Our agency maps rivers, roads and land parcels for regional survey offices. We seek tenders for a fixed-wing survey drone that takes off and lands vertically, because most sites have no runway.

1. Take-off and landing on level, unprepared ground, with three minutes of vertical flight available in each sortie.
2. Two hours of survey flight on one set of batteries, at an average draw of 350 W. The electrical system is 44.4 V. The offices keep their chargers, which take six-cell, 22.2 V packs.
3. A payload of 1.2 kg that looks straight down. The usual camera weighs 0.56 kg. Its body is 100 x 76 x 50 mm and its lens is 60 mm across and 30 mm long. It has a 1/4-20 tripod socket, 42 mm to the side of the lens axis and 24 mm above the face that carries the lens.
4. Wingspan of 2.5 m at most, and take-off mass of 12 kg at most.
5. For transport in a van, no piece larger than 1.5 x 1.0 m in plan. One person must be able to rig the aircraft in the field with a single hand tool.
6. No damage from a landing at 1.5 m/s with full payload on firm ground.
7. Use in air of 0 to 30 °C, in full sun.
8. Batteries must be fitted with all motors dead. The start control must be at least 150 mm outside every propeller's circle.
9. Motors, propellers, servos and batteries must be trade articles described by size and rating, so that we can put replacements out to tender again.
10. We expect to order 100 aircraft a year. The price aim is 15,000 euros each, without camera and batteries.

**Design reasoning**

**Two hours in the air from a spot without a runway**

1. **Sizing mass.** The brief allows 12 kg. My weight estimate is 13.8 kg with the usual camera, so I size all loads for 15 kg, or 147 N.

2. **Separate lift and cruise drives.** A pure multirotor loses at once. Four 406 mm discs need 1.6 kW ideally to hold 147 N, or some 2.6 kW at 60 per cent overall efficiency. Two hours would take 5.2 kWh, which is 17 kg of cells at 300 Wh/kg. Even four 1.25 m rotors, the largest that fit within 2.5 m, would need some 860 W, well over the brief's 350 W. Tilting rotors would save the roughly 0.4 kg pusher drive, but each tilt joint would have to hold 57 N of thrust. I choose four fixed lift rotors, a pusher and a wing.

3. **Two battery supplies.** With one shared pack, a long survey could use up the landing. Two 20 Ah cruise packs in series hold 888 Wh, and two hours at 350 W take 700 Wh. Two 4.5 Ah lift packs in series give 216 s at 60 A and 80 per cent discharge. Every pack has six cells, to suit the chargers.

4. **Motors.** All five drive directly.
   - Lift: a front rotor carries about 40 N at full payload and needs some 0.9 N m, against 0.84 rated and 1.4 peak. That overloads it in hover, so the lift motors must be chosen again, with a rating above this torque at the final mass. Full thrust of 57 N takes about 1.3 N m. Four rotors give 228 N, 1.55 times the weight.
   - Pusher: 280 W at the shaft and 5,500 rpm is 0.49 N m, against 0.5 rated and 1.3 peak.

**A 2.5 m wing that fits in a van**

5. **Breaks just outside the booms.** The centre wing carries both booms and ends 430 mm from the middle, so rotor lift never crosses a field joint. Each outer wing plugs in by a bent aluminium joiner and a carbon incidence pin, and one M4 screw locks it. The tail joins the booms by two hand nuts.

6. **Carbon spars carry the bending.** Two rotors on one boom put 114 N x 0.372 m = 42 N m into the 24 x 20.2 mm centre spar, or 63 MPa. A hard landing is worse: an estimated 290 N m gives 430 MPa. The sleeve's bending strength is still to be had from its maker. At 3 g in flight the joiner sees 127 N x 0.355 m = 45 N m, or about 100 MPa.

7. **An inverted-V tail between the booms.** Two ruddervators give pitch and yaw with two servos. A level tailplane with an elevator and a rudder on each fin would need three surfaces. At 25 m/s and full throw I estimate 0.13 N m on a ruddervator and 0.3 N m on an aileron. Each servo gives 0.5 N m x 15/17.15 = 0.44 N m at the surface.

**Skins at this price, and in the sun**

8. **Formed ASA, not laminate.** Laminate would be lighter, but hand lay-up of every skin works against the price at 100 aircraft a year. Sheet ASA needs one mould for each shape and short work on a router. The wing skins are 1 mm thick, the booms 1.3 mm and the pod 1.5 mm. This choice costs mass.

9. **Foam webs at most 41 mm apart in the wings.** At that pitch a 1 mm skin buckles at about 3.6 x 2,200 x (1/41)² = 4.7 MPa. A skin held fast and warmed by 25 K sees about 4 MPa; at 30 K it is some 4.8 MPa, enough to buckle it. Twice the pitch would leave a quarter of the strength. White paint keeps the skin cooler.

10. **Spars that slide.** An outer skin 805 mm long grows 1.8 mm in 30 K, and carbon hardly grows. Each outer spar is therefore bonded at one place and slides in its other ribs. Three of an aileron's four hinges float 0.8 mm each way; the one beside the horn places it.

**Landing on four feet**

11. **Two spring bows.** I size them for 2 m/s, because a gust easily adds to 1.5 m/s. Each foot takes about 8.5 J over an estimated 25 mm, so 2 x 8.5 / 0.025 = 680 N. At the outer screws this is 109 N m on 231 mm³, or 472 MPa. 7075-T6 typically yields at 503 MPa, and its guaranteed minimum is lower. With the notch of the screw hole no sure margin is left, so the bows must be wider there.

12. **Mounts that spread the load.** The front mount runs 142 mm from bilge to bilge, with beams to two frames. The rear mount's beams are tenoned into frames 125 mm apart.

13. **A pusher that parks.** With a blade upright, the 381 mm propeller clears the ground by only 17 mm. An encoder lets its controller park the blades level. It is never run on the ground.

**Batteries, camera and leads**

14. **Straight out through the top.** All four packs lift through one hatch. The lift and cruise plugs differ, so they can't be mixed. Two solid-state switches keep the motors dead until the nose button is pressed. That button's edge is 205 mm from the nearest propeller circle.

15. **A soft camera mount.** Four gel mounts of 2 N/mm put the usual camera near 18 Hz, well below the propellers' 100 Hz or so. Two snubbers stop its sway at 3 mm.

16. **Leads that part with the airframe.** Two floating connectors mate as the centre wing is lowered onto the pod. A small one mates as each outer wing slides home. Motor phases are plugged by hand in a tray on each boom, and the tail lead at each coupler. The packs' leads leave at the rear ends, plus beside minus, to spare the compass in the nose. The controllers limit the motors' current, but they can't stop a short in the leads ahead of them, which can start a fire. So each pack has a slow fuse inside its sleeve, at the plus terminal. One that blew in hover would drop the aircraft, so the lift packs' fuses are rated 150 A, against 4 x 33 = 132 A at full thrust. The cruise packs' are rated 40 A, against 31 A.

**Making**

- Thermoformed ASA: skins, shells, and the joining strips of pod and booms. Pod and boom sides have 3 degrees of draft from the seam.
- Laser-sintered PA12: fittings of free shape, with 0.3 mm of play and a lead-in in bores for tubes.
- Laser-cut sheet: plywood frames, floors and ribs; foam webs; aluminium plates.
- Spruce: ailerons routed, ruddervators and hinge blocks sawn.
- Aluminium: couplers and ferrules turned, lift heat sinks milled, joiners bent, leg bows rolled.
- FR4: the two power boards, made as multilayer circuit boards with heavy copper.
- Bought: carbon tubes, motors, propellers, controllers, servos, packs, other electronics and fasteners.

**Assembly and service**

1. Bond ribs, spars and webs into each lower wing skin, then close it with the upper skin.
2. Build the frames and floors with their electronics on the bench. Bond them into the lower pod shell and close it.
3. Fit the legs, the pusher on its firewall, and the camera.
4. Bolt on the centre wing, then the booms.
5. Slide on the outer wings, couple the tail and fit the propellers.
6. Load and strap the packs, and close the hatch.

In service, the pusher's propeller and then the cowl come off to bare the firewall screws, and heat-sink covers open the controller bays. The camera, autopilot and power boards lie under the centre wing, so its four M5 bolts must come out to reach them. Screws that come out again run in metal threads.

**Check against the brief**

1. Three minutes of vertical flight: to be tested; 216 s estimated. Lift-motor temperature at full payload is part of that test, once the motors are rated for their hover torque. Landing on unprepared ground: open, until the feet have broad skids or the bows more strength.
2. Two hours at 350 W: to be tested. The energy suffices in warm packs, but the extra mass may raise the draw, and cold packs give less. The drag at 14.4 kg and the packs' capacity at 0 °C are still to be worked out. 44.4 V and six-cell packs: met.
3. Payload of 1.2 kg and the camera's fit: camera fit met, with 5 mm round the lens in its port; flight at full payload to be tested.
4. Span: met, 2,495 mm. Mass: missed, 13.8 kg estimated against 12 kg. At full payload it is 13.8 - 0.56 + 1.2 = 14.4 kg, so 2.4 kg must come out before release: part by laminate skins in place of ASA, though these cost more, and the rest by lift drives with their packs, legs and fittings sized for 12 kg instead of 15. Whether that is enough is still to be worked out.
5. Transport: met. The largest piece is 1.28 x 0.88 m with its lift propellers turned fore and aft. One tool: met, the same key fits wing locks and hatch. Rigging by one person: to be tested, since both tail couplers must be entered together.
6. Landing at 1.5 m/s: to be tested, after the bows are widened and the centre spar's strength is shown.
7. Heat and sun: to be tested; the margin against skin buckling is thin at 25 K and gone at 30 K, so the webs must stand closer under any skin that stays ASA.
8. Dead motors and start control: met, 205 mm.
9. Trade articles: met for motors, propellers and servos, which are listed by size and rating. Not shown for the packs: a fuse inside the sleeve isn't stock, so pack makers must offer it or the fuse must move into the lead.
10. Price: not costed; parts and labour must still be summed against 15,000 euros. Formed skins, sintered fittings, flat-cut parts and bought drives serve it; a change to laminate skins would work against it.

Weak spots:
- On 0.53 m² of wing the stall comes at 18 to 19 m/s, so the lift rotors must run until cruise speed.
- Packs that lift straight out sit forward. They put the centre of mass about 37 mm ahead of the rotors' middle, which loads the front pair more.
- Feet that dig in and can't slide would bend the bows. On unprepared ground that can happen, so it stays open: the feet need broad skids, or the bows more strength.

The changes due before release aren't in the model yet: it still has the ASA skins and the lift drives, packs, legs and fittings sized for 15 kg.

design.py (build123d, millimetres) builds the pieces and their assembly, and ends with product, the parts list, where each made piece names the folder of its shop programs. Its other words: bodies: what moves as one, the first standing still; joins: how the copies of a body hold; joints: a tree, each at 0 in the pose drawn; loops: pins that close a linkage; cables: drawn only; order: each copy with the way it comes from, and how far; show: about six seconds of the product at work; yearly: how many are made in a year; spec: the ratings, loads, sizes and flows of such a product; drives: what moves each axis; tools: tool points with their payload; balances: it walks, flies, swims or balances. Part 1 of 5:

FILE: design.py
"""Fixed-wing VTOL survey drone: four lift rotors on twin booms, a pusher, two ailerons and two ruddervators.

The nose points to +x and the left wing to +y. Left pieces are drawn; right ones are their mirror images.
"""
import math
from bisect import bisect
from functools import cache
from itertools import accumulate

from build123d import *


# ---------------------------------------------------------------- general
BOND = 0.15  # glue line
SEAM_GLUE = 0.09  # each half shell stops this far short of its seam
SEAM = 0.4  # gap round hatches, covers and bosses that pass a skin
PLY = 3  # ribs, spars and floors
STRIP, LAP = 1, 10  # joining strips behind the seams: their thickness, and their lap under each half
FIT, LEAD_IN = 0.3, 0.5  # play and chamfer of a printed bore for a tube
CLEAR = {2: 2.4, 3: 3.4, 4: 4.5, 5: 5.5}  # clearance holes by screw size
INSERT_LENGTH = {2: 3, 3: 4, 4: 8, 5: 8}  # knurled brass inserts, in holes of d + 1
# Bore, body, length and flange: the airframe's bolts clamp a steel sleeve onto a brass insert, and not the nylon round them
BOOM_SLEEVE, BOOM_INSERT, WING_SLEEVE, WING_INSERT = (4.3, 6.5, 9, 9), (4, 5.6, 9, 8), (5.3, 8, 21, 10), (5, 8, 13, 10)
SLEEVE_FLANGE, DOWEL, DOWEL_PLAY = 1, 3, 0.1
PLUG_GRIP = 0.03
SLEEVE_PLAY = 0.2  # of a joiner or pin in the carbon sleeve that is sold for it
DRAFT = 3  # of the pod's and booms' sides from the seam
TALL = 800  # a cut that passes through everything

# ---------------------------------------------------------------- wing
SKIN = 1
WEB = 4  # rigid foam, half-lapped into the ribs; so close that the skin stays smooth when the sun warms it
CENTRE_WEBS = dict(zip("ABCDEF", (-100, -66, -40, -1, 38, 76)))  # x
OUTER_WEBS = {"A": (-8, "Aileron root rib"), "B": (33, "Aileron tip rib"), "C": (72, "Aileron tip rib"),
              "D": (111, "Spar end rib")}  # ahead of the hinge line, and the rib that it ends on
NOSE_STRIP_END = 1180
WING_Z, WING_TE = 268, -130  # trailing edge of the centre wing
INCIDENCE, DIHEDRAL, TE_SWEEP = 2, 1.9, 2.7
ROOT_Y, ROOT_LE = 70, 145  # constant chord inside the pod
BREAK_Y, BREAK_LE, BREAK_GAP = 430, 109, 1.2
OUTER_PLAN = [(BREAK_Y, BREAK_LE), (700, 74), (800, 58), (900, 40), (1000, 16), (1100, -15), (1160, -42), (1200, -70),
              (1222, -95), (1236, -119)]  # y, leading edge
TIP_Y, TIP_CAP = OUTER_PLAN[-1][0], 12  # where the skins end, and the cap beyond them
# Sections, inside the skin: nose rows (share of chord, height), then a straight run at this slope to the trailing edge.
WING_UPPER = [(0, 0), (0.0125, 0.019), (0.05, 0.044), (0.1, 0.063), (0.2, 0.084), (0.33, 0.092), (0.5, 0.084)], 0.68, 0.18
WING_LOWER = [(0, 0), (0.0125, 0.015), (0.05, 0.024), (0.13, 0.028)], 0.25, math.tan(math.radians(INCIDENCE))
SPAR_X, SPAR_Z, SPAR_D, SPAR_END = 20, 8.5, 24, 422  # carbon tube through the centre wing
REAR_SPAR_X, REAR_SPAR_Z, REAR_SPAR_D = -55, 5.5, 10  # its ends take the incidence pins
PIN_D, PIN_IN, PIN_OUT = 8, 25, 20
JOINER_D, JOINER_WALL, JOINER_IN, JOINER_OUT, JOINER_R, KINK_Y = 20, 2, 200, 250, 100, 426
JOINER_PIN_AT, JOINER_PIN, JOINER_COLLAR = 17, 28, 21  # from the bend: a cross pin sets the joiner's depth and roll
# An outer wing's skin moves 1.8 over its spars in 30 K. So the joiner is bonded in the root only and the tip spar in the servo rib only;
# in all other ribs they slide, waxed, and pass the lift by bearing
OUTER_SPAR_D, OUTER_SPAR_BORE = JOINER_D - 2 * (JOINER_WALL + BOND), 14  # ground a glue line under the joiner's raw bore
OUTER_SPAR_FROM, OUTER_SPAR_TO, OUTER_SPAR_DROP = 170, 495, 1.4  # along the joiner's line
SPAR_PLUG, SPAR_JOURNAL = (20, 1.5), (10, 12)  # the outer spar's end plug: bonded length and collar; its journal in the last rib
TIP_SPAR_D, TIP_SPAR_X, TIP_SPAR_Z = 8, 46, 5.2  # ahead of the hinge line, from the servo rib outward
CENTRE_RIBS = {"Inner bay rib": 180, "Outer bay rib": 296}  # y
ROOT_RIB_WIDTH, WING_BOLTS, WING_BOLT_Y, POST_D = 10, (128, -84), 36, 16
ROOT_HOLES = (57, 16), (-12, 14), (-29, 13)  # x and diameter, for the leads
SEAT_Z = WING_Z - SKIN - 0.3  # the wing's posts and pads bear here
# Two D-sub 21WA4 (IEC 60807, shell C) mate as the wing is lowered onto the pod: flange, nose, rear shell and solder cups
DSUB_FLANGE, DSUB_NOSE, DSUB_SHELL, DSUB_CUPS = (69.3, 12.5, 2), (54.8, 7.9, 6), (56, 10.7, 4.5), (53, 7, 16)
DSUB_SCREWS, DSUB_GAP, DSUB_FLOAT, DSUB_PAIR = 31.75, 6.3, 0.4, 20  # from the middle to a screw; between flanges; play; to a pair of 40 A contacts
ROOT_PLUG_X, ROOT_BOSS, ROOT_PLUG_Z = (86, 103), (35, 74), SEAT_Z - 6  # both rows; the boss under the wing, and its face
ROOT_BOSS_X, ROOT_SOCKET_Z, SOCKET_BEAM = sum(ROOT_PLUG_X) / 2, ROOT_PLUG_Z - DSUB_GAP - 2 * DSUB_FLANGE[2], 6
HARNESS_X, HARNESS_WINDOW = 14, (56, 48)  # under the fairing, where the leads cross the spar
BAY_Y, BAY_SIZE, BAY_SCREWS = 238, 82, (35, 36)
SINK_BASE, SINK_PAD, FIN, FIN_HIGH, FIN_PITCH, FINS = 2, (26, 60, 4), 1.5, 4, 4.5, 15
BAY_LEDGE, SINK_R = 8, 3.6
ESC_SIZE, ESC_OFFSET = (25, 58, 11), 26
PHASE_Y, PHASE_NOTCH = 191, (10, 17)  # where the front motor's leads cross the spar; width and sill of their notch in a web
BOOM_RIB_Y, BOOM_RIB_PLATES = 392, (2, 3)
LOCK_X, LOCK_Y, LOCK_Z, TONGUE = 48, 416, 278, (14, 22, 10)  # tongue that locks an outer wing
TONGUE_PLAY, LOCK_SEAT = 0.5, 294  # all round the tongue; the lock screw passes through it as a pin
END_RIB = 8
WING_PLUG_X, WING_PLUG_Z, WING_PLUG = -28, 278, (12, 7, 11)

# ---------------------------------------------------------------- control surfaces and their linkages
HINGE_X, HORN_Y, HINGE_SWEEP = -94, 748, 3.7
AILERON_SPAN, AILERON_HINGES = (-213, 342), (-180, -30, 150, 310)  # along the hinge, from the horn
OUTER_RIBS = {"Aileron root rib": (-216, True), "Joiner rib": (-85, False), "Servo rib": (30, False),
              "Spar end rib": (175, False), "Aileron tip rib": (345, True)}  # along the hinge; full chord or not
HINGE_Z, HINGE_GAP, END_GAP = 4, 0.3, 1
NOSE_BEVEL, NOSE_LAND, THROW = 30, 1, 25
HINGE_D, HINGE_LENGTH, KNUCKLE_D, KNUCKLE_DEPTH, HINGE_SPAR_X = 3, 14, 4.8, 2.8, 2
HINGE_FLOAT = 0.8  # the hinge at the horn places an aileron; the others slide so far each way as the skin warms and cools
HINGE_BLOCK = 10, 14, 6  # ahead of the hinge spar, round the rest of a hinge's shank
HINGE_TILT = 4  # in a ruddervator the shanks follow the middle of its wedge
LINK, LINK_DROP, ARM_THICK, LINK_PIN = 57, 11, 2, 2  # pushrod between its pins, and below the skin
HORN_FOOT, HORN_PEGS, PEG_D, PEG_LENGTH = (-23, -5, 8), (-9, -18), 3, 3
CLEVIS_LENGTH, CLEVIS_SLOT, CLEVIS_WIDTH, CLEVIS_HIGH, ROD_LENGTH = 18, 9, 6, 4.6, 35
SERVO, SERVO_AXIS, SERVO_GAP = (30, 10, 35), 7.5, 3  # slim wing servo
SERVO_LUGS, SERVO_LUG_Y, SERVO_LUG = (-11, 26), -20, 1.5
COVER, COVER_AT, COVER_SCREWS = (54, 68), (10, -17), (21, 29)  # size; middle, from the servo's arm; screws
COVER_THICK = SKIN + BOND
SERVO_Z = COVER_THICK + SERVO[1] / 2
SERVO_FRAME, SERVO_WINDOW = (62, 76), (50, 46)

# ---------------------------------------------------------------- pod
POD_WALL, POD_MID = 1.5, 197
# x, half width, top, belly, fullness above and below the seam (2 is an ellipse)
POD = [(-340, 30, 239, 179, 2.2, 2.1), (-300, 43, 251, 166, 2.3, 2.4), (-250, 56, 264, 153, 2.5, 2.8),
       (-190, 69, 280, 143, 2.6, 3.2), (-130, 79, 296, 138, 2.9, 3.6), (-60, 84, 306, 138, 3.1, 3.7),
       (60, 86, 312, 138, 3.2, 3.7), (150, 87, 314, 138, 3.1, 3.7), (240, 86, 314, 138, 3, 3.6),
       (320, 83, 309, 139, 2.9, 3.4), (400, 73, 292, 145, 2.7, 3), (460, 56, 266, 156, 2.4, 2.6),
       (510, 33, 232, 172, 2.2, 2.2), (536, 14, 211, 183, 2, 2)]
BELLY_Z, NOSE_X, PROBE_D, PROBE_OUT = 138, 546, 4, 16
STATIC_X, STATIC_Z, STATIC_D = 460, 214, 4  # a port in each cheek, where the pressure is that of the free air
DATA_X, DATA_Z = (20, -15), 216  # the camera's and the autopilot's USB sockets in the left side
SADDLE_X, SADDLE_RAMP = (-133, 148), (28, 6)  # the wing's opening in the pod; its floor rises under the leading edge
HATCH_X, HATCH_HALF, HATCH_R, HATCH_SCREWS = (163, 416), (67, 64.5), 24, (177, 402)  # all four packs lift straight out
HATCH_LAP, RIM_THICK, RIM_RIB, HATCH_BOSS = 6, 2.5, (8, 6), 14  # a rib under each end of the rim carries its lug
RIM_FOOT = (150, 272), (255, 269), (315, 261), (340, 254), (360, 244), (430, 244)  # x, z: its lower edge ends blunt on the steep wall
FRAME = 4
FRAMES = {"Nose frame": 400, "Front frame": 154, "Rear frame": -110, "Tail frame": -235}
FRAME_RING, NOSE_FRAME_TOP, TAIL_FRAME_TOP = 13, 240, 232
POD_STRIPS = {"Rear": ("Tail frame", "Rear frame"), "Middle": ("Rear frame", "Front frame"), "Front": ("Front frame", "Nose frame")}
FLOOR_Z, DECK_Z, SHELF_Z, SHELF_LENGTH = 156, 168, 222, 56  # undersides
TAB = 20
BRACKET_WIDTH, BRACKET_HIGH, BRACKET_THICK, TENON, TENON_DROP = 18, 30, 12, 12, 19
TAIL_BAY_X, TAIL_BAY_DROP, TAIL_BAY_DEEP, TAIL_WINDOW = -200, 5, 10, (76, 42)  # opening in the tail cone's back
TAIL_SINK, SINK, TAIL_SINK_SCREWS = (92, 54), 1.5, (42, 21)  # its cover, which cools the pusher's controller
PORT_X, PORT_D, PORT_THROAT = 7, 106, 70
LEG_X, LEG_WIDTH, LEG_THICK, LEG_SCREWS = (209, -128), 28, 6, ((7, 30), (7, -30), (-7, 0))
LEG_KNEE, LEG_SLOPE, LEG_TOE, LEG_BEND_R, TOE_R = 67, 57, 184, 50, 6
LEG_ROOT_WIDTH, LEG_BLEND_R = 44, 40  # a bow widens round its knees to lie under the belly, where a landing bends it most
LEG_TOP, LEG_MOUNT = BELLY_Z - 0.3, (31.7, 92)
FRONT_MOUNT_WIDTH = 142  # from bilge to bilge: it has no frame beside it, and passes a landing into the pod's sides
LEG_SPACER, LEG_PLATE, LEG_PLATE_RIM = (10, 5.3, 6), 8, 6  # a bow is screwed through three spacers into a tapped plate
LEG_BEAM, LEG_BEAM_Y = 6, 15  # two beams carry the rear mount from frame to frame, under the deck
FRONT_BEAM_Y, BILGE_RUNNER = 40, (115, 10)  # two more carry the front mount, either side of its plate, and a runner lies in each bilge
LEG_TENONS = {"Rear frame": (12, 8, 158), "Tail frame": (LEG_BEAM, 6, 160)}  # on each beam: width, height and z
ANTENNA_X, ANTENNA_Z, ANTENNA_ARM, ANTENNA_LENGTH, ANTENNA_RAKE, SMA_D = -92, 225, 36, 172, 5, 6.35
SMA_WASHER, SMA_NUT = 0.9, 1.6
SCOOP_X, SCOOP_TOP, SCOOP_HOLE = -286, 274, 18
SCOOP_MOUTH = 13, 9
SWITCH_X, SWITCH_Z, SWITCH_WELL = 478, 245, 24  # sunk in the nose's back, 210 from the nearest propeller's disc
WELL_RUN, WELL_FALL = 10, 5  # the well runs on forward, and its floor falls by this angle until it meets the skin, so it holds no rain
BARREL_D, BARREL_NUT = 12, (15, 2)  # of the button and the USB sockets

# ---------------------------------------------------------------- equipment in the pod
CRUISE_PACK, LIFT_PACK = (192, 52, 78), (150, 50, 38)  # a cruise pack stands on its edge, with a lift pack on it
PACK_X, PACK_Y, PACK_HANDLE = 284, (CRUISE_PACK[1] + PLY) / 2, (110, 20, 4)  # the handle lies in a channel
LIFT_PACK_X = PACK_X + (CRUISE_PACK[0] - LIFT_PACK[0]) / 2
KEEL, KEEL_TABS = (170, 16), 46  # between the cruise packs
PACK_PAD, PAD_SQUEEZE = (4, 90, 12), 0.3  # foam on the rear stop pushes them against the front one, and takes up their length
STRAP_X, STRAP_Y, STRAP_WIDTH, STRAP_THICK = (-26, 62), 56, 20, 1.5  # from the cruise packs' middle; their slots lie clear of the packs
CAMERA, LENS_D, LENS_LENGTH, TRIPOD_Y, TRIPOD_Z = (100, 76, 50), 60, 30, -42, 24
CAMERA_PLATE, CAMERA_FLANGE, CAMERA_SHOULDER, TRIPOD_HOLE = (124, 36, 2), (40, 36), 14, 6.6
TRIPOD_SCREW, TRIPOD_SOCKET = (6.35, 6.35), 5.5  # 1/4-20 x 1/4 stands 4.35 out of the plate; ISO 1222 allows 4.5
DAMPER, DAMPER_THREAD, DAMPERS = 15, 6, (55, 26)
SWAY, SNUBBER_X, SNUBBER_FOOT, SNUBBER_PEGS = 3, 58.5, (11, 26, 9), (4, 8)  # a post in a notch at each end of the plate ends its sway
SNUBBER_POST, SNUBBER_SLEEVE = 6, (9, 5.5, 12)  # the rubber sleeve is stretched onto its post
BOARD, BOARD_X, BOARD_Y, BOARD_HOLES, BOARD_POST = (70, 68, 1.6), 113, 36, (30.5, 29), 7
PACK_LEAD_HOLE, DRIVE_LEAD_HOLE, SERVO_LEAD_HOLE, CARRIER_THICK = 4.4, 3, 2.15, 3.2
# Panel sockets: body, pitch of the pins, flange, and from the middle to a screw. Neither plug enters the other's socket
XT90, XT60 = ((21, 10.5, 16), 11, (38, 13, 4), 15), ((16, 8.2, 16), 7.2, (33, 11, 4), 12.5)
LIFT_SOCKET_Y, CRUISE_SOCKET_Y, PACK_SOCKET_Z = 17, 51, 256  # in a row under the hatch, a finger's width apart
SOCKET_PANEL, PANEL_STAND, PANEL_TENON = (122, 38), 12, (14, 11)  # it stands off the front frame; height and rise of its tenons
PANEL_RIB, PANEL_RIB_Y = 6, (LIFT_SOCKET_Y + CRUISE_SOCKET_Y) / 2
PACK_PADS = [(24, y) for y in (16.5, 5.5, -5.5, -16.5)]  # on a board: plus, the two that link the packs, and minus
DRIVE_PADS, DRIVE_POLES = (-31.5, -26.3, -21.1, -15.9), 5  # x of the four outputs, y of their poles
SIGNAL_PLUG, SWITCH_PAD = (10, -4), (-31, -16)  # the autopilot's lead, and the minus of the power switch
SERVO_OUTLET, CAMERA_OUTLET = ((-19, 31), (-24, -16)), ((-10, 31), (-17, -16))  # plus, behind its blade fuse, and minus
POWER_SWITCH, POWER_SWITCH_AT = (60, 26, 12), (42, 62)  # one for each board
AUTOPILOT, AUTOPILOT_X, PAD = (44, 84, 14), -84, 4
RADIO, RADIO_X, RADIO_Y = (52, 28, 13), -150, 31
PUSHER_ESC = 70, 30, 14
REGULATOR, REGULATOR_X, CAMERA_REGULATOR_AT = (34, 22, 10), -134, (-56, -60)
SPARE_REGULATOR_AT = -56, 60  # feeds the servos from the lift bus if the cruise bus fails
GNSS_D, GNSS_HIGH, GNSS_X, AIRSPEED, AIRSPEED_X = 50, 16, 431, (24, 18, 10), 428

# ---------------------------------------------------------------- booms and rotors
BOOM_Y, BOOM_Z, BOOM_WALL, MOTOR_X = 408, 245, 1.3, 400
BOOM = [(-535, 11.7, 256.5, 233.5, 2, 2), (-485, 13, 257, 233, 2.05, 2.05),
        (-456, 20, 257, 233, 2.3, 2.1), (-440, 26, 259, 233, 2.7, 2.2), (-400, 32, 261, 232, 3.2, 2.4), (-350, 26, 261, 232, 3.2, 2.6),
        (-280, 18, 261, 231, 3, 3), (-185, 17.5, 261, 231, 3, 3), (-135, 17.5, 266.4, 231, 4, 3),
        (75, 17.5, 266.4, 231, 4, 3), (120, 17.5, 270, 231, 3.2, 3), (175, 17.5, 261, 231, 3, 3),
        (280, 18, 261, 231, 3, 3), (350, 26, 261, 232, 3.2, 2.6), (400, 32, 261, 232, 3.2, 2.4),
        (440, 26, 259, 233, 2.7, 2.2), (456, 20, 257, 235, 2.3, 2.1), (467, 13, 252, 238, 2, 2)]
BOOM_NOSE_X, FERRULE_D, FERRULE_LENGTH = 475, 24, 55
BOOM_LAP, SADDLE_FLAT = 8, 12.8  # of the booms' joining strips, and from a saddle's middle to the flats that pass them
TUBE_D, TUBE_X, TUBE_PORT = 20, (-637, 440), (-61, 6)  # carbon tube; the tail lead enters by a hole
RECESS_D = 32
MOTOR_PLATE, PLATE_Z, PLATE_SCREWS = (82, 36, 3), 259, (35, 9)
SEAT_RIB, LEAD_D, BOOM_PIN = 9, 5.5, 6  # dowels in the tube place the seats and saddles, and set their roll
BOOM_SCREWS, BOOM_SCREW_Y, BOOM_PAD = (75, -75), 6, (12, 24)
# Each motor's three phases are plugged by hand, on slack leads, and the joined pair is clipped into a tray under the wing
BOOM_PLUG, PHASE_PITCH, TAIL_LEAD_PLUG = (23, 8, 16), 7.2, (8, 3, 14)  # the tail's small plug rides on the rear motor's
BOOM_PLUG_X, BOOM_PLUG_APART, BOOM_PLUG_Z = -2, 28, BOOM_Z + TUBE_D / 2 + FIT  # the tray's middle, from it to a pair's, and their underside
PLUG_SEAT, PLUG_SEAT_WALL, BARB = (110, 26.6), 1.5, (0.4, 20)  # its rim is flush with the boom's back; a barb's catch and length
BOOM_LEAD_X, BOOM_LEAD_WINDOW = -11, (30, 24)  # in the wing's underside, over the tray; the slack goes up through it
# bell, height, base, stator, stack, bolt circle, screw, shaft, bearing, bearing width
LIFT_MOTOR = 57, 30, 52, 50, 14, 25, 3, 6, 15, 5
PUSH_MOTOR = 50, 50, 48, 41, 20, 30, 4, 8, 16, 5
MOTOR_BASE = 5
HUB_SHOULDER = 0.5  # under a bell's hub, on the bearing's inner ring: it takes the thrust toward the base
LIFT_PROP, LIFT_HUB, PROP_SCREWS, PROP_CLAMP = (406, 140, 38), (22, 8, 4), 6, 2  # 16 x 5.5: diameter, pitch, chord
LIFT_ROTORS = {"front left": (1, 1, -1, 154), "rear left": (-1, 1, 1, 130),
               "front right": (1, -1, 1, 54), "rear right": (-1, -1, -1, 8)}  # end, side, hand, blade angle
PUSH_PROP, PUSH_HUB, PUSH_ANGLE, PUSH_STUD = (381, 254, 30), (26, 14, 8), 73, 28  # 15 x 10
THRUST_Z, FIREWALL_X, FIREWALL = 208, -318, 3
FIREWALL_SCREWS = [(25, 16), (-25, 16), (22, -20), (-22, -20)]  # y, and z from the thrust line; outside the motor's bell
CONE_X, RING_WALL, RING_THICK, RING_LAP = FIREWALL_X + FIREWALL, 4, 6, 18  # the shells end here, bonded round the tail ring
COWL_SCREW_Y, COWL_EAR = 25.3, 2  # reached through the gap round the bell
TIP_ROOM = 3.5, 1.5  # pockets in the tail ring, for the cowl screws' tips
ENCODER, ENCODER_SCREWS, MAGNET = (30, 12, 2.5), 11.5, (6, 3)  # they let the pusher's controller park the blades level
VENT_R, VENT_D = 22, 12  # four holes in the firewall; the lowest has a bush for the motor's leads

# ---------------------------------------------------------------- tail
TAIL_LE, TAIL_TE, TAIL_Z, TAIL_SLOPE, CORNER_R = -719, -877, 543, 45, 20
TAIL_SECTION = [(0, 0), (0.0125, 0.018), (0.05, 0.036), (0.11, 0.049), (0.18, 0.054)], 0.235, 0.069
CORNER_Y = BOOM_Y - (TAIL_Z - BOOM_Z) / math.tan(math.radians(TAIL_SLOPE))
PANEL_LENGTH = (TAIL_Z - BOOM_Z) / math.sin(math.radians(TAIL_SLOPE))
PANEL_SPAN = 30, PANEL_LENGTH - 35  # the skins, from the upper corner
TAIL_HINGE_X, TAIL_HORN_Y, TAIL_HINGES = -834, 279, (-215, -40, 75)
TAIL_VENT = -787, 16, 7  # x, length and width of the slot under the level piece
TAIL_SPAR_X, TAIL_SPAR_D, TAIL_SOCKET, TAIL_SPIGOT, TAIL_RIBS = -747, 10, 18, 10, (130, 215, 310)
TAIL_WEBS = {"A": -809, "B": -760}  # x
ROOT_D, ROOT_X = 23, (-712, -888)
STUB_D, STUB_X = 16, (-686, -775)
# Coupler, in distances aft of its front end
COUPLER_X, SOCKET_D, SOCKET_LENGTH, SOCKET_CONE = -597, 24, 81, 14
THREAD_D, THREAD_PITCH, THREAD_FROM, THREAD_RELIEF = 27, 1.5, 72, 4  # a nut backs right off its thread, so each side is coupled by itself
SPIGOT_D, SPIGOT_PLAY, SPIGOT_NOSE, SPIGOT_BORE, FLANGE_D, FLANGE, NECK_D = 17, 0.06, 26, 12, 24.5, 5, 22
NUT_D, NUT_FROM, NUT_TO, NUT_TAPER = 32, 60, 103, 12
O_RING, GROOVE_D, GROOVE = (24, 2), 24.1, (65, 67.7)  # squeezed 17% under the nut, which it keeps from shaking loose
LAND_D, LANDS, RUN_OUT_D = 27.2, (62.5, 69.5), 24.8  # the groove's walls, and the thread's run-out behind them
TAIL_PLUG_AT, TAIL_PLUG, TAIL_PLUG_SOCKET = 49, 20, 14


# ================================================================ shapes that several pieces share
UP = Align.CENTER, Align.CENTER, Align.MIN
DOWN = Align.CENTER, Align.CENTER, Align.MAX


def tan(degrees):
    return math.tan(math.radians(degrees))


def steps(a, b, count):
    return [a + (b - a) * k / count for k in range(count + 1)]


def corners(x, y):
    return [(a * x, b * y) for a in (1, -1) for b in (1, -1)]


def table(rows, x):
    """The rows' values at x, on smooth curves that never overshoot them."""
    k = min(max(bisect([row[0] for row in rows], x) - 1, 0), len(rows) - 2)
    step = rows[k + 1][0] - rows[k][0]
    t, values = (x - rows[k][0]) / step, []
    for i in range(1, len(rows[0])):
        before, rate, after = ((rows[j + 1][i] - rows[j][i]) / (rows[j + 1][0] - rows[j][0])
                               for j in (max(k - 1, 0), k, min(k + 1, len(rows) - 2)))
        p, q = (2 * rate * other / (rate + other) if rate * other > 0 else 0 for other in (before, after))
        values.append(rows[k][i] + step * t * (p + t * (3 * rate - 2 * p - q + t * (p + q - 2 * rate))))
    return values


def slopes(rows, x):
    return [(b - a) * 5 for a, b in zip(table(rows, x - 0.1), table(rows, x + 0.1))]


def stations(rows, start, end, count):
    """Places from start to end: at even steps along the outline, and closer toward both ends."""
    fine = steps(start, end, 600)
    run = [0, *accumulate((b - a) * math.hypot(1, slopes(rows, (a + b) / 2)[0]) for a, b in zip(fine, fine[1:]))]
    lengths = list(zip(run, fine))
    shares = [u - 0.75 * math.sin(2 * math.pi * u) / (2 * math.pi) for u in steps(0, 1, count)[1:-1]]
    return [start, *(table(lengths, share * run[-1])[0] for share in shares), end]


def curve(points, tangents=None):
    return Edge.make_spline([Vector(p) for p in points], tangents, parameters=list(range(len(points))), scale=False)


def closed(edge, *through):
    """A curve, closed by straight lines from its end through these points to its start."""
    points = [edge @ 1, *through, edge @ 0]
    return Wire([edge, *(Edge.make_line(a, b) for a, b in zip(points, points[1:]))])


def wall(outside, inside, *through):
    """The section of a skin between two curves."""
    points = [outside @ 1, *through, inside @ 1]
    return Wire([outside, *(Edge.make_line(a, b) for a, b in zip(points, points[1:])), inside, Edge.make_line(inside @ 0, outside @ 0)])


def hull_size(rows, x, inset):
    """A section so far inside the skin; it grows fuller, which keeps the wall even at the corners."""
    half, top, belly, *fullness = table(rows, x)
    a, b, c = (inset * math.hypot(1, s) for s in slopes(rows, x)[:3])
    return half - a, top - b, belly + c, *(n + 0.42 * n * (n - 2) * inset / half for n in fullness)


def hull_arch(rows, mid, x, side, inset, short=0.0):
    """The upper (side 1) or lower (-1) half of a pod's or boom's section, from left to right."""
    half, top, belly, above, below = hull_size(rows, x, inset)
    high, n = (top - mid, above) if side > 0 else (belly - mid, below)
    lean, points = abs(high) * tan(DRAFT), []
    for c, s in ((math.cos(a), abs(math.sin(a))) for a in steps(0, math.pi, 20)):
        r = (abs(c) ** n + s ** n) ** (1 / n)
        points.append((x, (half - lean * s / r) * c / r, mid + side * max(abs(high) * s / r, short)))
    return curve(points, [Vector(0, -lean, way * high) * (math.pi / 20) for way in (1, -1)])


def hull_walls(rows, mid, thick, side):
    """Outer and inner curve of a half shell at each station."""
    places = stations(rows, CONE_X, rows[-1][0], 56) if rows is POD else stations(rows, rows[0][0], rows[-1][0], 80)
    return [[hull_arch(rows, mid, x, side, inset, SEAM_GLUE) for inset in (0, thick)] for x in places]


def hull_ring(rows, mid, x, inset):
    return Wire([hull_arch(rows, mid, x, side, inset) for side in (1, -1)])


def hull_part(rows, mid, start, end, inset):
    """A length of the whole pod or boom, for what is bonded to its wall."""
    return Solid.make_loft([hull_ring(rows, mid, x, inset) for x in steps(start, end, max(4, round((end - start) / 20)))])


def pod_part(start, end, inset=POD_WALL + BOND):
    return hull_part(POD, POD_MID, start, end, inset)


def half_width(rows, mid, x, z, inset):
    half, top, belly, above, below = hull_size(rows, x, inset)
    high, n = (top - mid, above) if z > mid else (belly - mid, below)
    rise = (z - mid) / high
    return (half - abs(high) * tan(DRAFT) * rise) * (1 - rise ** n) ** (1 / n)


def pod_half_width(x, z, inset):
    return half_width(POD, POD_MID, x, z, inset)


def seam_faces(rows, mid, inset, span, lap=LAP, thick=STRIP, twin=lambda x, z: (x, z)):
    """Outer and inner row of points at each station of a strip behind the left seam of the pod or a boom. It also fits where twin takes it."""
    def row(x, inset):
        return [(x, min(half_width(rows, mid, *p, inset) for p in ((x, z), twin(x, z))), z) for z in steps(mid - lap, mid + lap, 4)]

    return [(row(x, inset), row(x, inset + thick)) for x in steps(*span, max(4, round((span[1] - span[0]) / 8)))]


def seam_strip(faces):
    with BuildPart() as strip:
        loft([Face(Wire.make_polygon([*outside, *inside[::-1]])) for outside, inside in faces])
    return strip.part


def pod_top(x, inset=0.0):
    return hull_size(POD, x, inset)[1]


def pod_walls(side):
    return hull_walls(POD, POD_MID, POD_WALL, side)


def boom_walls(side):
    return hull_walls(BOOM, BOOM_Z, BOOM_WALL, side)


@cache
def pod_shell(side):
    return Solid.make_loft([wall(*pair) for pair in pod_walls(side)])


def foil_height(section, share):
    """Height of a section over its chord line, both in chords."""
    nose, straight, slope = section
    if share >= straight:
        return slope * (1 - share)
    rows = [*nose, *((s, slope * (1 - s)) for s in (straight, straight + 0.02, 1))]
    return table([(math.sqrt(s), h) for s, h in rows], math.sqrt(max(share, 0)))[0]


def foil_points(section, side, lead, trail, out=0.0, sweep=0.0, last=1.0):
    """(x, z) from the nose back, so far outside the skin's inner face."""
    chord, points = lead - trail, []
    for root in steps(0, math.sqrt(last), 28):
        rise = (foil_height(section, (root + 1e-4) ** 2) - foil_height(section, root ** 2)) / 1e-4
        nx, nz = rise / math.hypot(rise, 2 * root), 2 * root / math.hypot(rise, 2 * root)
        wall = out * math.hypot(1, nx * sweep * (1 - root ** 2))
        points.append((lead - chord * root ** 2 + wall * nx, side * (chord * foil_height(section, root ** 2) + wall * nz)))
    return points


def foil_walls(section, side, y, lead, trail, sweep=0.0):
    """Outer and inner curve of a skin at y."""
    outside, inside = ([(x, y, z) for x, z in foil_points(section, side, lead, trail, out, sweep)] for out in (SKIN, 0))
    outside[-1] = trail - SKIN * 0.7, y, side * SKIN * 0.9
    for points, end in ((outside, 0), (inside, 0), (inside, -1)):
        points[end] = points[end][0], y, side * SEAM_GLUE
    return curve(outside), curve(inside)


def foil_skin(walls, ruled=False):
    return Solid.make_loft([wall(a, b, Vector((a @ 1).X, (a @ 1).Y, (b @ 1).Z)) for a, b in walls], ruled)


def foil_ring(sections, y, lead, trail, out, last):
    """A whole section at y, cut off square at the share last of its chord."""
    upper, lower = (curve([(x, y, z) for x, z in foil_points(s, side, lead, trail, out, last=last)]) for s, side in zip(sections, (1, -1)))
    return Wire([upper, Edge.make_line(upper @ 1, lower @ 1), lower])


def edge_strip(sections, rows):
    """Lies behind a leading edge's seam, under both skins; rows are y, leading edge, trailing edge and sweep."""
    def face(y, lead, trail, sweep):
        outside, inside = ([[(x, y, z) for x, z in foil_points(section, side, lead, trail, -inset, sweep, LAP / (lead - trail))]
                            for section, side in zip(sections, (1, -1))] for inset in (BOND, BOND + STRIP))
        upper, lower = map(curve, outside)
        back = [upper @ 1, *inside[0][:13:-7], *inside[1][14::7], lower @ 1]
        return Face(Wire([upper, *(Edge.make_line(a, b) for a, b in zip(back, back[1:])), lower]))

    with BuildPart() as strip:
        loft([face(*row) for row in rows], ruled=len(rows) < 4)
    return strip.part


def wing_edges(y):
    """Leading and trailing edge at y."""
    if y > BREAK_Y:
        return table(OUTER_PLAN, y)[0], WING_TE - (y - BREAK_Y) * tan(TE_SWEEP)
    return ROOT_LE + (BREAK_LE - ROOT_LE) * max(abs(y) - ROOT_Y, 0) / (BREAK_Y - ROOT_Y), WING_TE


def wing_section(side):
    return WING_UPPER if side > 0 else WING_LOWER


def wing_height(x, y, side):
    """z of the upper or lower skin's inner face, in the wing's own frame."""
    lead, trail = wing_edges(y)
    return side * (lead - trail) * foil_height(wing_section(side), (lead - x) / (lead - trail))


def wing_ring(y, last=0.93):
    return foil_ring((WING_UPPER, WING_LOWER), y, *wing_edges(y), -BOND, last)


def centre_walls(side):
    return [foil_walls(wing_section(side), side, y, *wing_edges(y)) for y in (-BREAK_Y, -ROOT_Y, ROOT_Y, BREAK_Y)]


def outer_station(y):
    """y, both edges and the leading edge's sweep."""
    return y, *wing_edges(y), min(-slopes(OUTER_PLAN, y)[0], 3)


def outer_walls(side):
    return [foil_walls(wing_section(side), side, *outer_station(y)) for y in stations(OUTER_PLAN, BREAK_Y + BREAK_GAP, TIP_Y, 36)]


def tail_walls(side):
    return [foil_walls(TAIL_SECTION, side, y, TAIL_LE, TAIL_TE) for y in PANEL_SPAN]


def tail_face(y, out, end=TAIL_TE):
    return Face(foil_ring((TAIL_SECTION,) * 2, y, TAIL_LE, TAIL_TE, out, (TAIL_LE - end) / (TAIL_LE - TAIL_TE)))


def trimmed(shell, openings, mode=Mode.SUBTRACT):
    """A formed skin as the router leaves it."""
    with BuildPart() as skin:
        add(shell)
        extrude(openings, TALL, dir=(0, 0, 1), both=True, mode=mode)
    return skin.part


def handed(piece, hand):
    """The left piece (hand 1), or its mirror image for the right side (-1)."""
    if hand > 0:
        return piece
    with BuildPart() as other:
        add(mirror(piece, Plane.XZ, mode=Mode.PRIVATE))
    return other.part


# ================================================================ places
def spot(place, x, y, z=0.0):
    return (place * Pos(x, y, z)).position


def way(place, x, y, z):
    return spot(place, x, y, z) - place.position


def plan(place, x, y, z=0.0):
    return tuple(spot(place, x, y, z))[:2]


def opposite(place):
    """The same place on the right side."""
    origin, x_dir, z_dir = (Vector(v.X, -v.Y, v.Z) for v in (place.position, way(place, 1, 0, 0), way(place, 0, 0, 1)))
    return Plane(origin, x_dir, z_dir).location


def both(*places):
    """These places on the left, then on the right."""
    return [*places, *map(opposite, places)]


def underside(x, y, trail, slope, trail_sweep=0.0, hinge_sweep=0.0):
    """A frame on a panel's flat face, under the hinge at the horn: x forward, y along the hinge, z into the panel."""
    normal = Vector(slope, slope * tan(trail_sweep), 1)
    hinge = Vector(-tan(hinge_sweep), 1, slope * (tan(hinge_sweep) - tan(trail_sweep)))
    return Plane((x, y, -SKIN - slope * (x - trail)), hinge.cross(normal), normal).location


def on_wall(x, z, rake=0.0):
    """A frame on the inner face of the pod's left wall: z points out, and x down, raked aft."""
    y = pod_half_width(x, z, POD_WALL)
    out = Vector(y - pod_half_width(x + 1, z, POD_WALL), 1, y - pod_half_width(x, z + 1, POD_WALL))
    return Plane((x, y, z), out.cross(Vector(1, 0, -tan(rake))), out).location


ALONG_X, ALONG_Y, FLIP = Rot(0, 90, 0), Rot(-90, 0, 0), Rot(180, 0, 0)  # where a piece's z comes to point
WING = Pos(WING_TE, 0, WING_Z) * Rot(0, -INCIDENCE, 0) * Pos(-WING_TE, 0, 0)
OUTER = WING * Pos(0, BREAK_Y, 0) * Rot(DIHEDRAL, 0, 0) * Pos(0, -BREAK_Y, 0)
SWEPT = Pos(HINGE_X, HORN_Y, 0) * Rot(0, 0, HINGE_SWEEP)  # in the outer wing: its ribs stand square to this
AILERON = underside(HINGE_X, HORN_Y, wing_edges(HORN_Y)[1], WING_LOWER[2], TE_SWEEP, HINGE_SWEEP)
AILERON_CHORD = HINGE_X - wing_edges(HORN_Y)[1] + SKIN
AILERON_WEDGE = tan(math.degrees(math.atan(WING_UPPER[2])) + INCIDENCE)
KINK = spot(WING, SPAR_X, KINK_Y, SPAR_Z)
SPAR_WAY = way(OUTER, -tan(HINGE_SWEEP), 1, -OUTER_SPAR_DROP / OUTER_SPAR_TO).normalized()
JOINER_BEND = SPAR_WAY.get_angle(Vector(0, 1, 0))
JOINER = Plane(KINK, (0, 1, 0), Vector(0, 1, 0).cross(SPAR_WAY)).location
JOINER_HOLE = Rot(0, 0, JOINER_BEND) * Pos(JOINER_PIN_AT, 0, 0) * ALONG_Y  # in the plane of its bend, so that one joiner serves both wings
PANEL = Pos(0, CORNER_Y, TAIL_Z) * Rot(-TAIL_SLOPE, 0, 0)
RUDDER = underside(TAIL_HINGE_X, TAIL_HORN_Y, TAIL_TE, TAIL_SECTION[2])
RUDDER_CHORD = TAIL_HINGE_X - TAIL_TE
RUDDER_SPAN = PANEL_SPAN[0] + END_GAP - TAIL_HORN_Y, PANEL_SPAN[1] - END_GAP - TAIL_HORN_Y
RUDDER_WEDGE = tan(2 * math.degrees(math.atan(TAIL_SECTION[2])))
AILERON_SERVO, RUDDER_SERVO = AILERON * Pos(LINK, 0, 0), RUDDER * Pos(LINK, 0, 0) * Rot(0, 0, 180)
AILERON_COVER, RUDDER_COVER = AILERON_SERVO * Pos(*COVER_AT), RUDDER_SERVO * Pos(COVER_AT[0], -COVER_AT[1])
BAY = Pos(spot(WING, SPAR_X, 0, SPAR_Z).X, BAY_Y, WING_Z + BOND)  # on the level inner face of the lower skin
BOOM_AT = Pos(0, BOOM_Y, 0)
COUPLER = Pos(COUPLER_X, BOOM_Y, BOOM_Z) * Rot(0, -90, 0)
PUSHER = Pos(FIREWALL_X, 0, THRUST_Z) * Rot(0, -90, 0)
TAIL_BAY_SLOPE = math.degrees(math.atan(slopes(POD, TAIL_BAY_X)[1]))
TAIL_BAY = Pos(TAIL_BAY_X, 0, pod_top(TAIL_BAY_X) - TAIL_BAY_DROP) * Rot(0, -TAIL_BAY_SLOPE, 0) * FLIP  # z points into the pod
FLOOR_TOP = FLOOR_Z + PLY
CAMERA_AT = Pos(PORT_X, 0, FLOOR_TOP + DAMPER)
ANTENNA, STATIC_PORT = on_wall(ANTENNA_X, ANTENNA_Z, ANTENNA_RAKE), on_wall(STATIC_X, STATIC_Z)
DATA_SOCKETS = [on_wall(x, DATA_Z) for x in DATA_X]
WALL_HOLES = [*((place, 6.5) for place in both(ANTENNA)),  # SMA bulkhead holes
              *((place, STATIC_D + 0.2) for place in both(STATIC_PORT)), *((place, BARREL_D + 0.2) for place in DATA_SOCKETS)]
ROOT_PLUGS = [Pos(x, 0, ROOT_PLUG_Z) * FLIP * Rot(0, 0, 90) for x in ROOT_PLUG_X]  # z points from the seat to the other half
ROOT_SOCKETS = [Pos(x, 0, ROOT_SOCKET_Z) * Rot(0, 0, 90) for x in ROOT_PLUG_X]
SWITCH = Pos(SWITCH_X, 0, SWITCH_Z) * Rot(0, WELL_FALL, 0)
PANEL_X = FRAMES["Front frame"] + FRAME / 2 + PANEL_STAND  # the back of the socket panel's face
LEG_PLATE_Z = LEG_TOP + LEG_SPACER[2]


def in_wing(x, y, z):
    """Where an upright screw at x, y passes the height z, in the wing's own plan."""
    return plan(WING.inverse(), x, y, z)


def wing_top(x, y):
    """Height of the centre wing's back over the floor."""
    return spot(WING, x, y, wing_height(in_wing(x, y, WING_Z + 20)[0], y, 1) + SKIN).Z


# ================================================================ skins
def cover_opening(place):
    with BuildSketch() as opening:
        with Locations(Plane(plan(place, 0, 0, SKIN / 2), tuple(way(place, 1, 0, 0))[:2], (0, 0, 1))):
            RectangleRounded(COVER[0] + 2 * SEAM, COVER[1] + 2 * SEAM, 4)
    return opening.sketch


def centre_openings(side):
    """Round the wing bolts' posts; above, for screw heads and the harness; below, for pads, plugs and heat sinks."""
    with BuildSketch() as openings:
        for hand in (1, -1):
            for x in WING_BOLTS:
                with Locations(in_wing(x, hand * WING_BOLT_Y, wing_top(x, 0) if side > 0 else WING_Z)):
                    Circle(POST_D / 2 + 2 * SEAM)
            if side > 0:
                for x, y in [(LOCK_X, LOCK_Y), *((x, BOOM_Y + s * BOOM_SCREW_Y) for x in BOOM_SCREWS for s in (1, -1))]:
                    with Locations(in_wing(x, hand * y, wing_top(x, y))):
                        Circle(5)
                continue
            with Locations(*(in_wing(x, hand * BOOM_Y, WING_Z) for x in BOOM_SCREWS)):
                RectangleRounded(BOOM_PAD[0] + 2 * SEAM, BOOM_PAD[1] + 2 * SEAM, 3.5)
            with Locations(in_wing(BOOM_LEAD_X, hand * BOOM_Y, WING_Z)):
                RectangleRounded(*BOOM_LEAD_WINDOW, 3.5)
            with Locations(in_wing(BAY.position.X, hand * BAY_Y, WING_Z)):
                RectangleRounded(BAY_SIZE + 2 * SEAM, BAY_SIZE + 2 * SEAM, 4)
        if side > 0:
            with Locations((HARNESS_X, 0)):
                RectangleRounded(*HARNESS_WINDOW, 8)
        else:
            with Locations(in_wing(ROOT_BOSS_X, 0, WING_Z)):
                RectangleRounded(ROOT_BOSS[0] + 2 * SEAM, ROOT_BOSS[1] + 2 * SEAM, 3.5)
    return openings.sketch


def outer_openings(side):
    """The aileron's cut-out, and below it the servo's."""
    z = 0 if side < 0 else AILERON_CHORD * AILERON_WEDGE + 2 * SKIN
    start, end = AILERON_SPAN[0] - END_GAP, AILERON_SPAN[1] + END_GAP
    with BuildSketch() as openings:
        Polygon(*(plan(AILERON, x, y, z) for x, y in ((HINGE_GAP, start), (HINGE_GAP, end), (-80, end), (-80, start))), align=None)
        if side < 0:
            add(cover_opening(AILERON_COVER))
    return openings.sketch


def make_centre_skin(side):
    return trimmed(foil_skin(centre_walls(side), True), centre_openings(side))


@cache
def make_outer_skin(side, hand=1):
    if hand < 0:
        return handed(make_outer_skin(side), hand)
    return trimmed(foil_skin(outer_walls(side)), outer_openings(side))

def make_tail_skin(side, hand=1):
    """side 1: the outer face, the same on both panels; -1: the inner face, with the servo's opening."""
    with BuildPart() as skin:
        add(foil_skin(tail_walls(side), True))
        split(bisect_by=Plane.YZ.offset(TAIL_HINGE_X + 3 * HINGE_GAP))
        if side < 0:
            extrude(cover_opening(RUDDER_COVER), TALL, both=True, mode=Mode.SUBTRACT)
    return handed(skin.part, hand)


def hatch_outline(grow=0.0):
    (rear, front), (wide, narrow) = HATCH_X, HATCH_HALF
    with BuildSketch() as outline:
        Polygon((rear - grow, -wide - grow), (front + grow, -narrow - grow), (front + grow, narrow + grow), (rear - grow, wide + grow), align=None)
        fillet(outline.vertices(), HATCH_R + grow)
    return outline.sketch


def well_outline(grow=0.0):
    with BuildSketch() as outline:
        with Locations((SWITCH_X + WELL_RUN / 2, 0)):
            SlotCenterToCenter(WELL_RUN, SWITCH_WELL + 2 * grow)
    return outline.sketch


def saddle_profile():
    """Seen from the side, what the centre wing takes out of the pod."""
    (rear, front), (run, rise) = SADDLE_X, SADDLE_RAMP
    with BuildSketch(Plane.XZ) as profile:
        Polygon((rear, SEAT_Z), (front - run, SEAT_Z), (front, SEAT_Z + rise), (front, TALL), (rear, TALL), align=None)
    return profile.sketch


def pod_openings(side):
    with BuildSketch() as openings:
        if side > 0:
            add(hatch_outline(SEAM))
            with Locations((SCOOP_X, 0)):
                Circle(SCOOP_HOLE / 2)
            add(well_outline())
            with Locations(plan(TAIL_BAY, 0, 0, -2)):
                RectangleRounded(TAIL_SINK[0] * math.cos(math.radians(TAIL_BAY_SLOPE)) + 8 * SEAM, TAIL_SINK[1] + 2 * SEAM, 3.5)
        else:
            with Locations((PORT_X, 0)):
                Circle(PORT_D / 2 + SEAM)
            with Locations(*((x + dx, y) for x in LEG_X for dx, y in LEG_SCREWS)):
                Circle(LEG_SPACER[0] / 2 + SEAM)
    return openings.sketch


def make_pod_shell(side):
    with BuildPart() as shell:
        add(trimmed(pod_shell(side), pod_openings(side)))
        if side > 0:
            extrude(saddle_profile(), TALL, both=True, mode=Mode.SUBTRACT)
            for place, d in WALL_HOLES:
                with Locations(place):
                    Cylinder(d / 2, 10, mode=Mode.SUBTRACT)
    return shell.part


def pod_strip_faces(name):
    """Between two frames; turned over, it serves the right side."""
    rear, front = (FRAMES[frame] for frame in POD_STRIPS[name])
    return seam_faces(POD, POD_MID, POD_WALL + BOND, (rear + FRAME / 2 + FIT, front - FRAME / 2 - FIT), twin=lambda x, z: (x, 2 * POD_MID - z))


def make_pod_strip(name):
    return seam_strip(pod_strip_faces(name))


def nose_strip_faces():
    return seam_faces(POD, POD_MID, POD_WALL + BOND, (FRAMES["Nose frame"] + FRAME / 2 + FIT, POD[-1][0] - 10))


def make_nose_strip(hand):
    return handed(seam_strip(nose_strip_faces()), hand)


def fairing_plan():
    """Its sides run where the pod's wall meets the wing's back."""
    rear, front, edge = SADDLE_X[0] + SEAM, SADDLE_X[1] - SEAM, []
    for share in steps(0, 1, 20):
        x = front - (front - rear) * share ** 1.5
        edge.append((x, pod_half_width(x, wing_top(min(max(x, WING_TE), ROOT_LE - 4), 0) + SEAM, POD_WALL)))
    with BuildSketch() as outline:
        with BuildLine():
            Spline(edge)
            Spline([(x, -y) for x, y in edge])
            for x, y in (edge[0], edge[-1]):
                Line((x, y), (x, -y))
        make_face()
        with Locations(*((x, hand * WING_BOLT_Y) for x in WING_BOLTS for hand in (1, -1))):
            Circle(WING_SLEEVE[3] / 2 + FIT, mode=Mode.SUBTRACT)
    return outline.sketch


def make_wing_fairing():
    """Carries the pod's back over the centre wing."""
    return trimmed(pod_shell(1), fairing_plan(), Mode.INTERSECT)


def boom_openings(side):
    with BuildSketch() as openings:
        with Locations((MOTOR_X, 0), (-MOTOR_X, 0)):
            if side > 0:
                RectangleRounded(MOTOR_PLATE[0] + 2 * SEAM, MOTOR_PLATE[1] + 2 * SEAM, 10 + SEAM)
            else:
                Circle(RECESS_D / 2)
        if side > 0:
            with Locations(*((x, 0) for x in BOOM_SCREWS)):
                RectangleRounded(BOOM_PAD[0] + 2 * SEAM, BOOM_PAD[1] + 2 * SEAM, 3.5)
            with Locations((BOOM_PLUG_X, 0)):
                RectangleRounded(PLUG_SEAT[0] + 2 * SEAM, PLUG_SEAT[1] + 2 * SEAM, 3.5)
    return openings.sketch


def make_boom_shell(side):
    return trimmed(Solid.make_loft([wall(*pair) for pair in boom_walls(side)]), boom_openings(side))


def boom_strip_faces():
    """From the boom's middle to the front motor's seat; turned end for end, it serves the other side's rear half."""
    span = BOND, MOTOR_X - PLATE_SCREWS[0] - SEAT_RIB / 2 - FIT
    return seam_faces(BOOM, BOOM_Z, BOOM_WALL + BOND, span, BOOM_LAP, twin=lambda x, z: (-x, z))


def make_boom_strip(hand):
    return handed(seam_strip(boom_strip_faces()), hand)


def make_centre_strip(hand):
    places = WING_BOLT_Y + POST_D / 2 + FIT, ROOT_Y, BOOM_RIB_Y - FIT
    return handed(edge_strip((WING_UPPER, WING_LOWER), [(y, *wing_edges(y), 0) for y in places]), hand)


def make_wing_strip(half, hand):
    """half 0: the inner one of an outer wing's two, 1: the outer."""
    start, end = steps(BREAK_Y + END_RIB, NOSE_STRIP_END, 2)[half:half + 2]
    return handed(edge_strip((WING_UPPER, WING_LOWER), [outer_station(y) for y in steps(start + FIT, end, 20)]), hand)


def make_tail_strip():
    ends = PANEL_SPAN[0] + TAIL_SPIGOT + FIT, PANEL_SPAN[1] - TAIL_SPIGOT - FIT
    return edge_strip((TAIL_SECTION,) * 2, [(y, TAIL_LE, TAIL_TE, 0) for y in ends])


def shrunk(wire, factor, shift):
    middle = wire.bounding_box().center()
    return scale(wire, factor, about=middle, mode=Mode.PRIVATE).moved(Pos(shift)).wire()


def nose(rows, mid, thick, tip):
    """A round cap on the end of a shell, with a spigot that goes into it."""
    end = rows[-1][0]
    ring = hull_ring(rows, mid, end, 0)
    with BuildPart() as cap:
        loft([Face(shrunk(ring, f, ((tip - end - BOND) * s + BOND, 0, 0))) for s, f in ((0, 1), (0.4, 0.78), (0.75, 0.52), (1, 0.24))])
        extrude(Face(hull_ring(rows, mid, end, thick + BOND)).moved(Pos(1, 0, 0)), 8, dir=(-1, 0, 0))
    return cap.part


def make_nose_cap():
    with BuildPart() as cap:
        add(nose(POD, POD_MID, POD_WALL, NOSE_X))
        with Locations(Pos(NOSE_X, 0, POD_MID) * ALONG_X):
            Cylinder(PROBE_D / 2 + 0.1, 60, mode=Mode.SUBTRACT)
    return cap.part


def make_boom_nose():
    return nose(BOOM, BOOM_Z, BOOM_WALL, BOOM_NOSE_X)


def make_wing_tip(hand):
    lead, trail = wing_edges(TIP_Y)
    sections = WING_UPPER, WING_LOWER
    rings = [(BOND, 0, 0), (0.45 * TIP_CAP, 11, 0.3), (0.8 * TIP_CAP, 23, 2), (TIP_CAP, 34, 6)]  # out; nose back; tail forward
    with BuildPart() as tip:
        loft([Face(foil_ring(sections, TIP_Y + out, lead - back, trail + forward, SKIN, 1)) for out, back, forward in rings])
        extrude(Face(foil_ring(sections, TIP_Y + 1, lead - 3, trail + 3, -BOND, 0.8)), 9, dir=(0, -1, 0))
    return handed(tip.part, hand)


# ================================================================ inside the wing
def insert_hole(d, through):
    """From z = 0 down: the seat of a heat-set insert, and the screw's hole beyond it."""
    with BuildPart() as hole:
        Cylinder((d + 1) / 2, INSERT_LENGTH[d], align=DOWN)
        Cylinder(CLEAR[d] / 2, through, align=DOWN)
    return hole.part


def mouth(d):
    """The lead-in of a printed bore for a tube of this diameter; it opens toward +z at z = 0."""
    with BuildPart() as cone:
        Cone((d + FIT) / 2 - LEAD_IN, (d + FIT) / 2 + LEAD_IN, 2 * LEAD_IN, align=DOWN)
    return cone.part


def spar_place(x, z, y=0.0):
    return Pos(spot(WING, x, y, z)) * ALONG_Y


def spar_crossing(place):
    """Where the outer spar's line passes a rib that lies in this place's x-z plane."""
    start, ahead = (spot(place.inverse(), *(KINK + SPAR_WAY * s)) for s in (0, 1))
    point = start + (ahead - start) * (start.Y / (start.Y - ahead.Y))
    return point.X, point.Z


def rib_outline(place, rear, lean=0.0):
    """A plywood rib in that place's x-z plane, from the nose's strip back to x = rear, a glue line inside both skins."""
    def heights(x):
        faces = [plan(place, x, y) for y in (-PLY / 2, PLY / 2)]
        return min(wing_height(*p, 1) for p in faces) - BOND, max(wing_height(*p, -1) for p in faces) + BOND

    front = 0.0
    for _ in range(6):
        x, y = plan(place, front, PLY / 2)
        front += wing_edges(y)[0] - LAP - STRIP - x
    places = [front - (front - rear) * share ** 1.5 for share in steps(0, 1, 16)]
    upper, lower = ([(x, heights(x)[k]) for x in places] for k in (0, 1))
    back = rear + lean * (upper[-1][1] - lower[-1][1])
    upper[-1] = back, heights(back)[0]
    with BuildSketch() as outline:
        with BuildLine():
            Spline(upper)
            Spline(lower)
            Line(upper[0], lower[0])
            Line(upper[-1], lower[-1])
        make_face()
    return outline.sketch


def rib_window(place, start, end):
    """A slot along the middle of a rib, which lightens it and passes the leads."""
    (top, bottom), (other_top, other_bottom) = ([wing_height(*plan(place, x, 0), side) for side in (1, -1)] for x in (start, end))
    ends = [((start, (top + bottom) / 2), (top - bottom) / 2 - 4), ((end, (other_top + other_bottom) / 2), (other_top - other_bottom) / 2 - 4)]
    with BuildSketch() as window:
        SlotCenterPoint(tuple((a + b) / 2 for a, b in zip(ends[0][0], ends[1][0])), ends[1][0], 2 * min(r for _, r in ends))
    return window.sketch


def core_height(place, x, y):
    """Midway between the wing's skins, at x, y of that place."""
    return sum(wing_height(*plan(place, x, y), side) for side in (1, -1)) / 2


def half_laps(spots, wide, toward):
    """Slots from these points to the upper (1) or lower (-1) edge, where a rib and a web cross."""
    with BuildSketch() as slots:
        with Locations(*((x, z - toward * BOND) for x, z in spots)):
            Rectangle(wide + 0.2, TALL, align=(Align.CENTER, Align.MIN if toward > 0 else Align.MAX))
    return slots.sketch


def web_outline(place, x, span, ribs):
    """A web at x of that place, a glue line inside both skins, slotted from below for these ribs; its own x runs along the span."""
    faces = [(y, [plan(place, x + side * WEB / 2, y) for side in (1, -1)]) for y in steps(*span, 8)]
    upper = [(y, min(wing_height(*p, 1) for p in points) - BOND) for y, points in faces]
    lower = [(y, max(wing_height(*p, -1) for p in points) + BOND) for y, points in faces]
    with BuildSketch() as outline:
        with BuildLine():
            Spline(upper)
            Spline(lower)
            Line(upper[0], lower[0])
            Line(upper[-1], lower[-1])
        make_face()
        if ribs:
            add(half_laps([(y, core_height(place, x, y)) for y in ribs], PLY, -1), mode=Mode.SUBTRACT)
    return outline.sketch
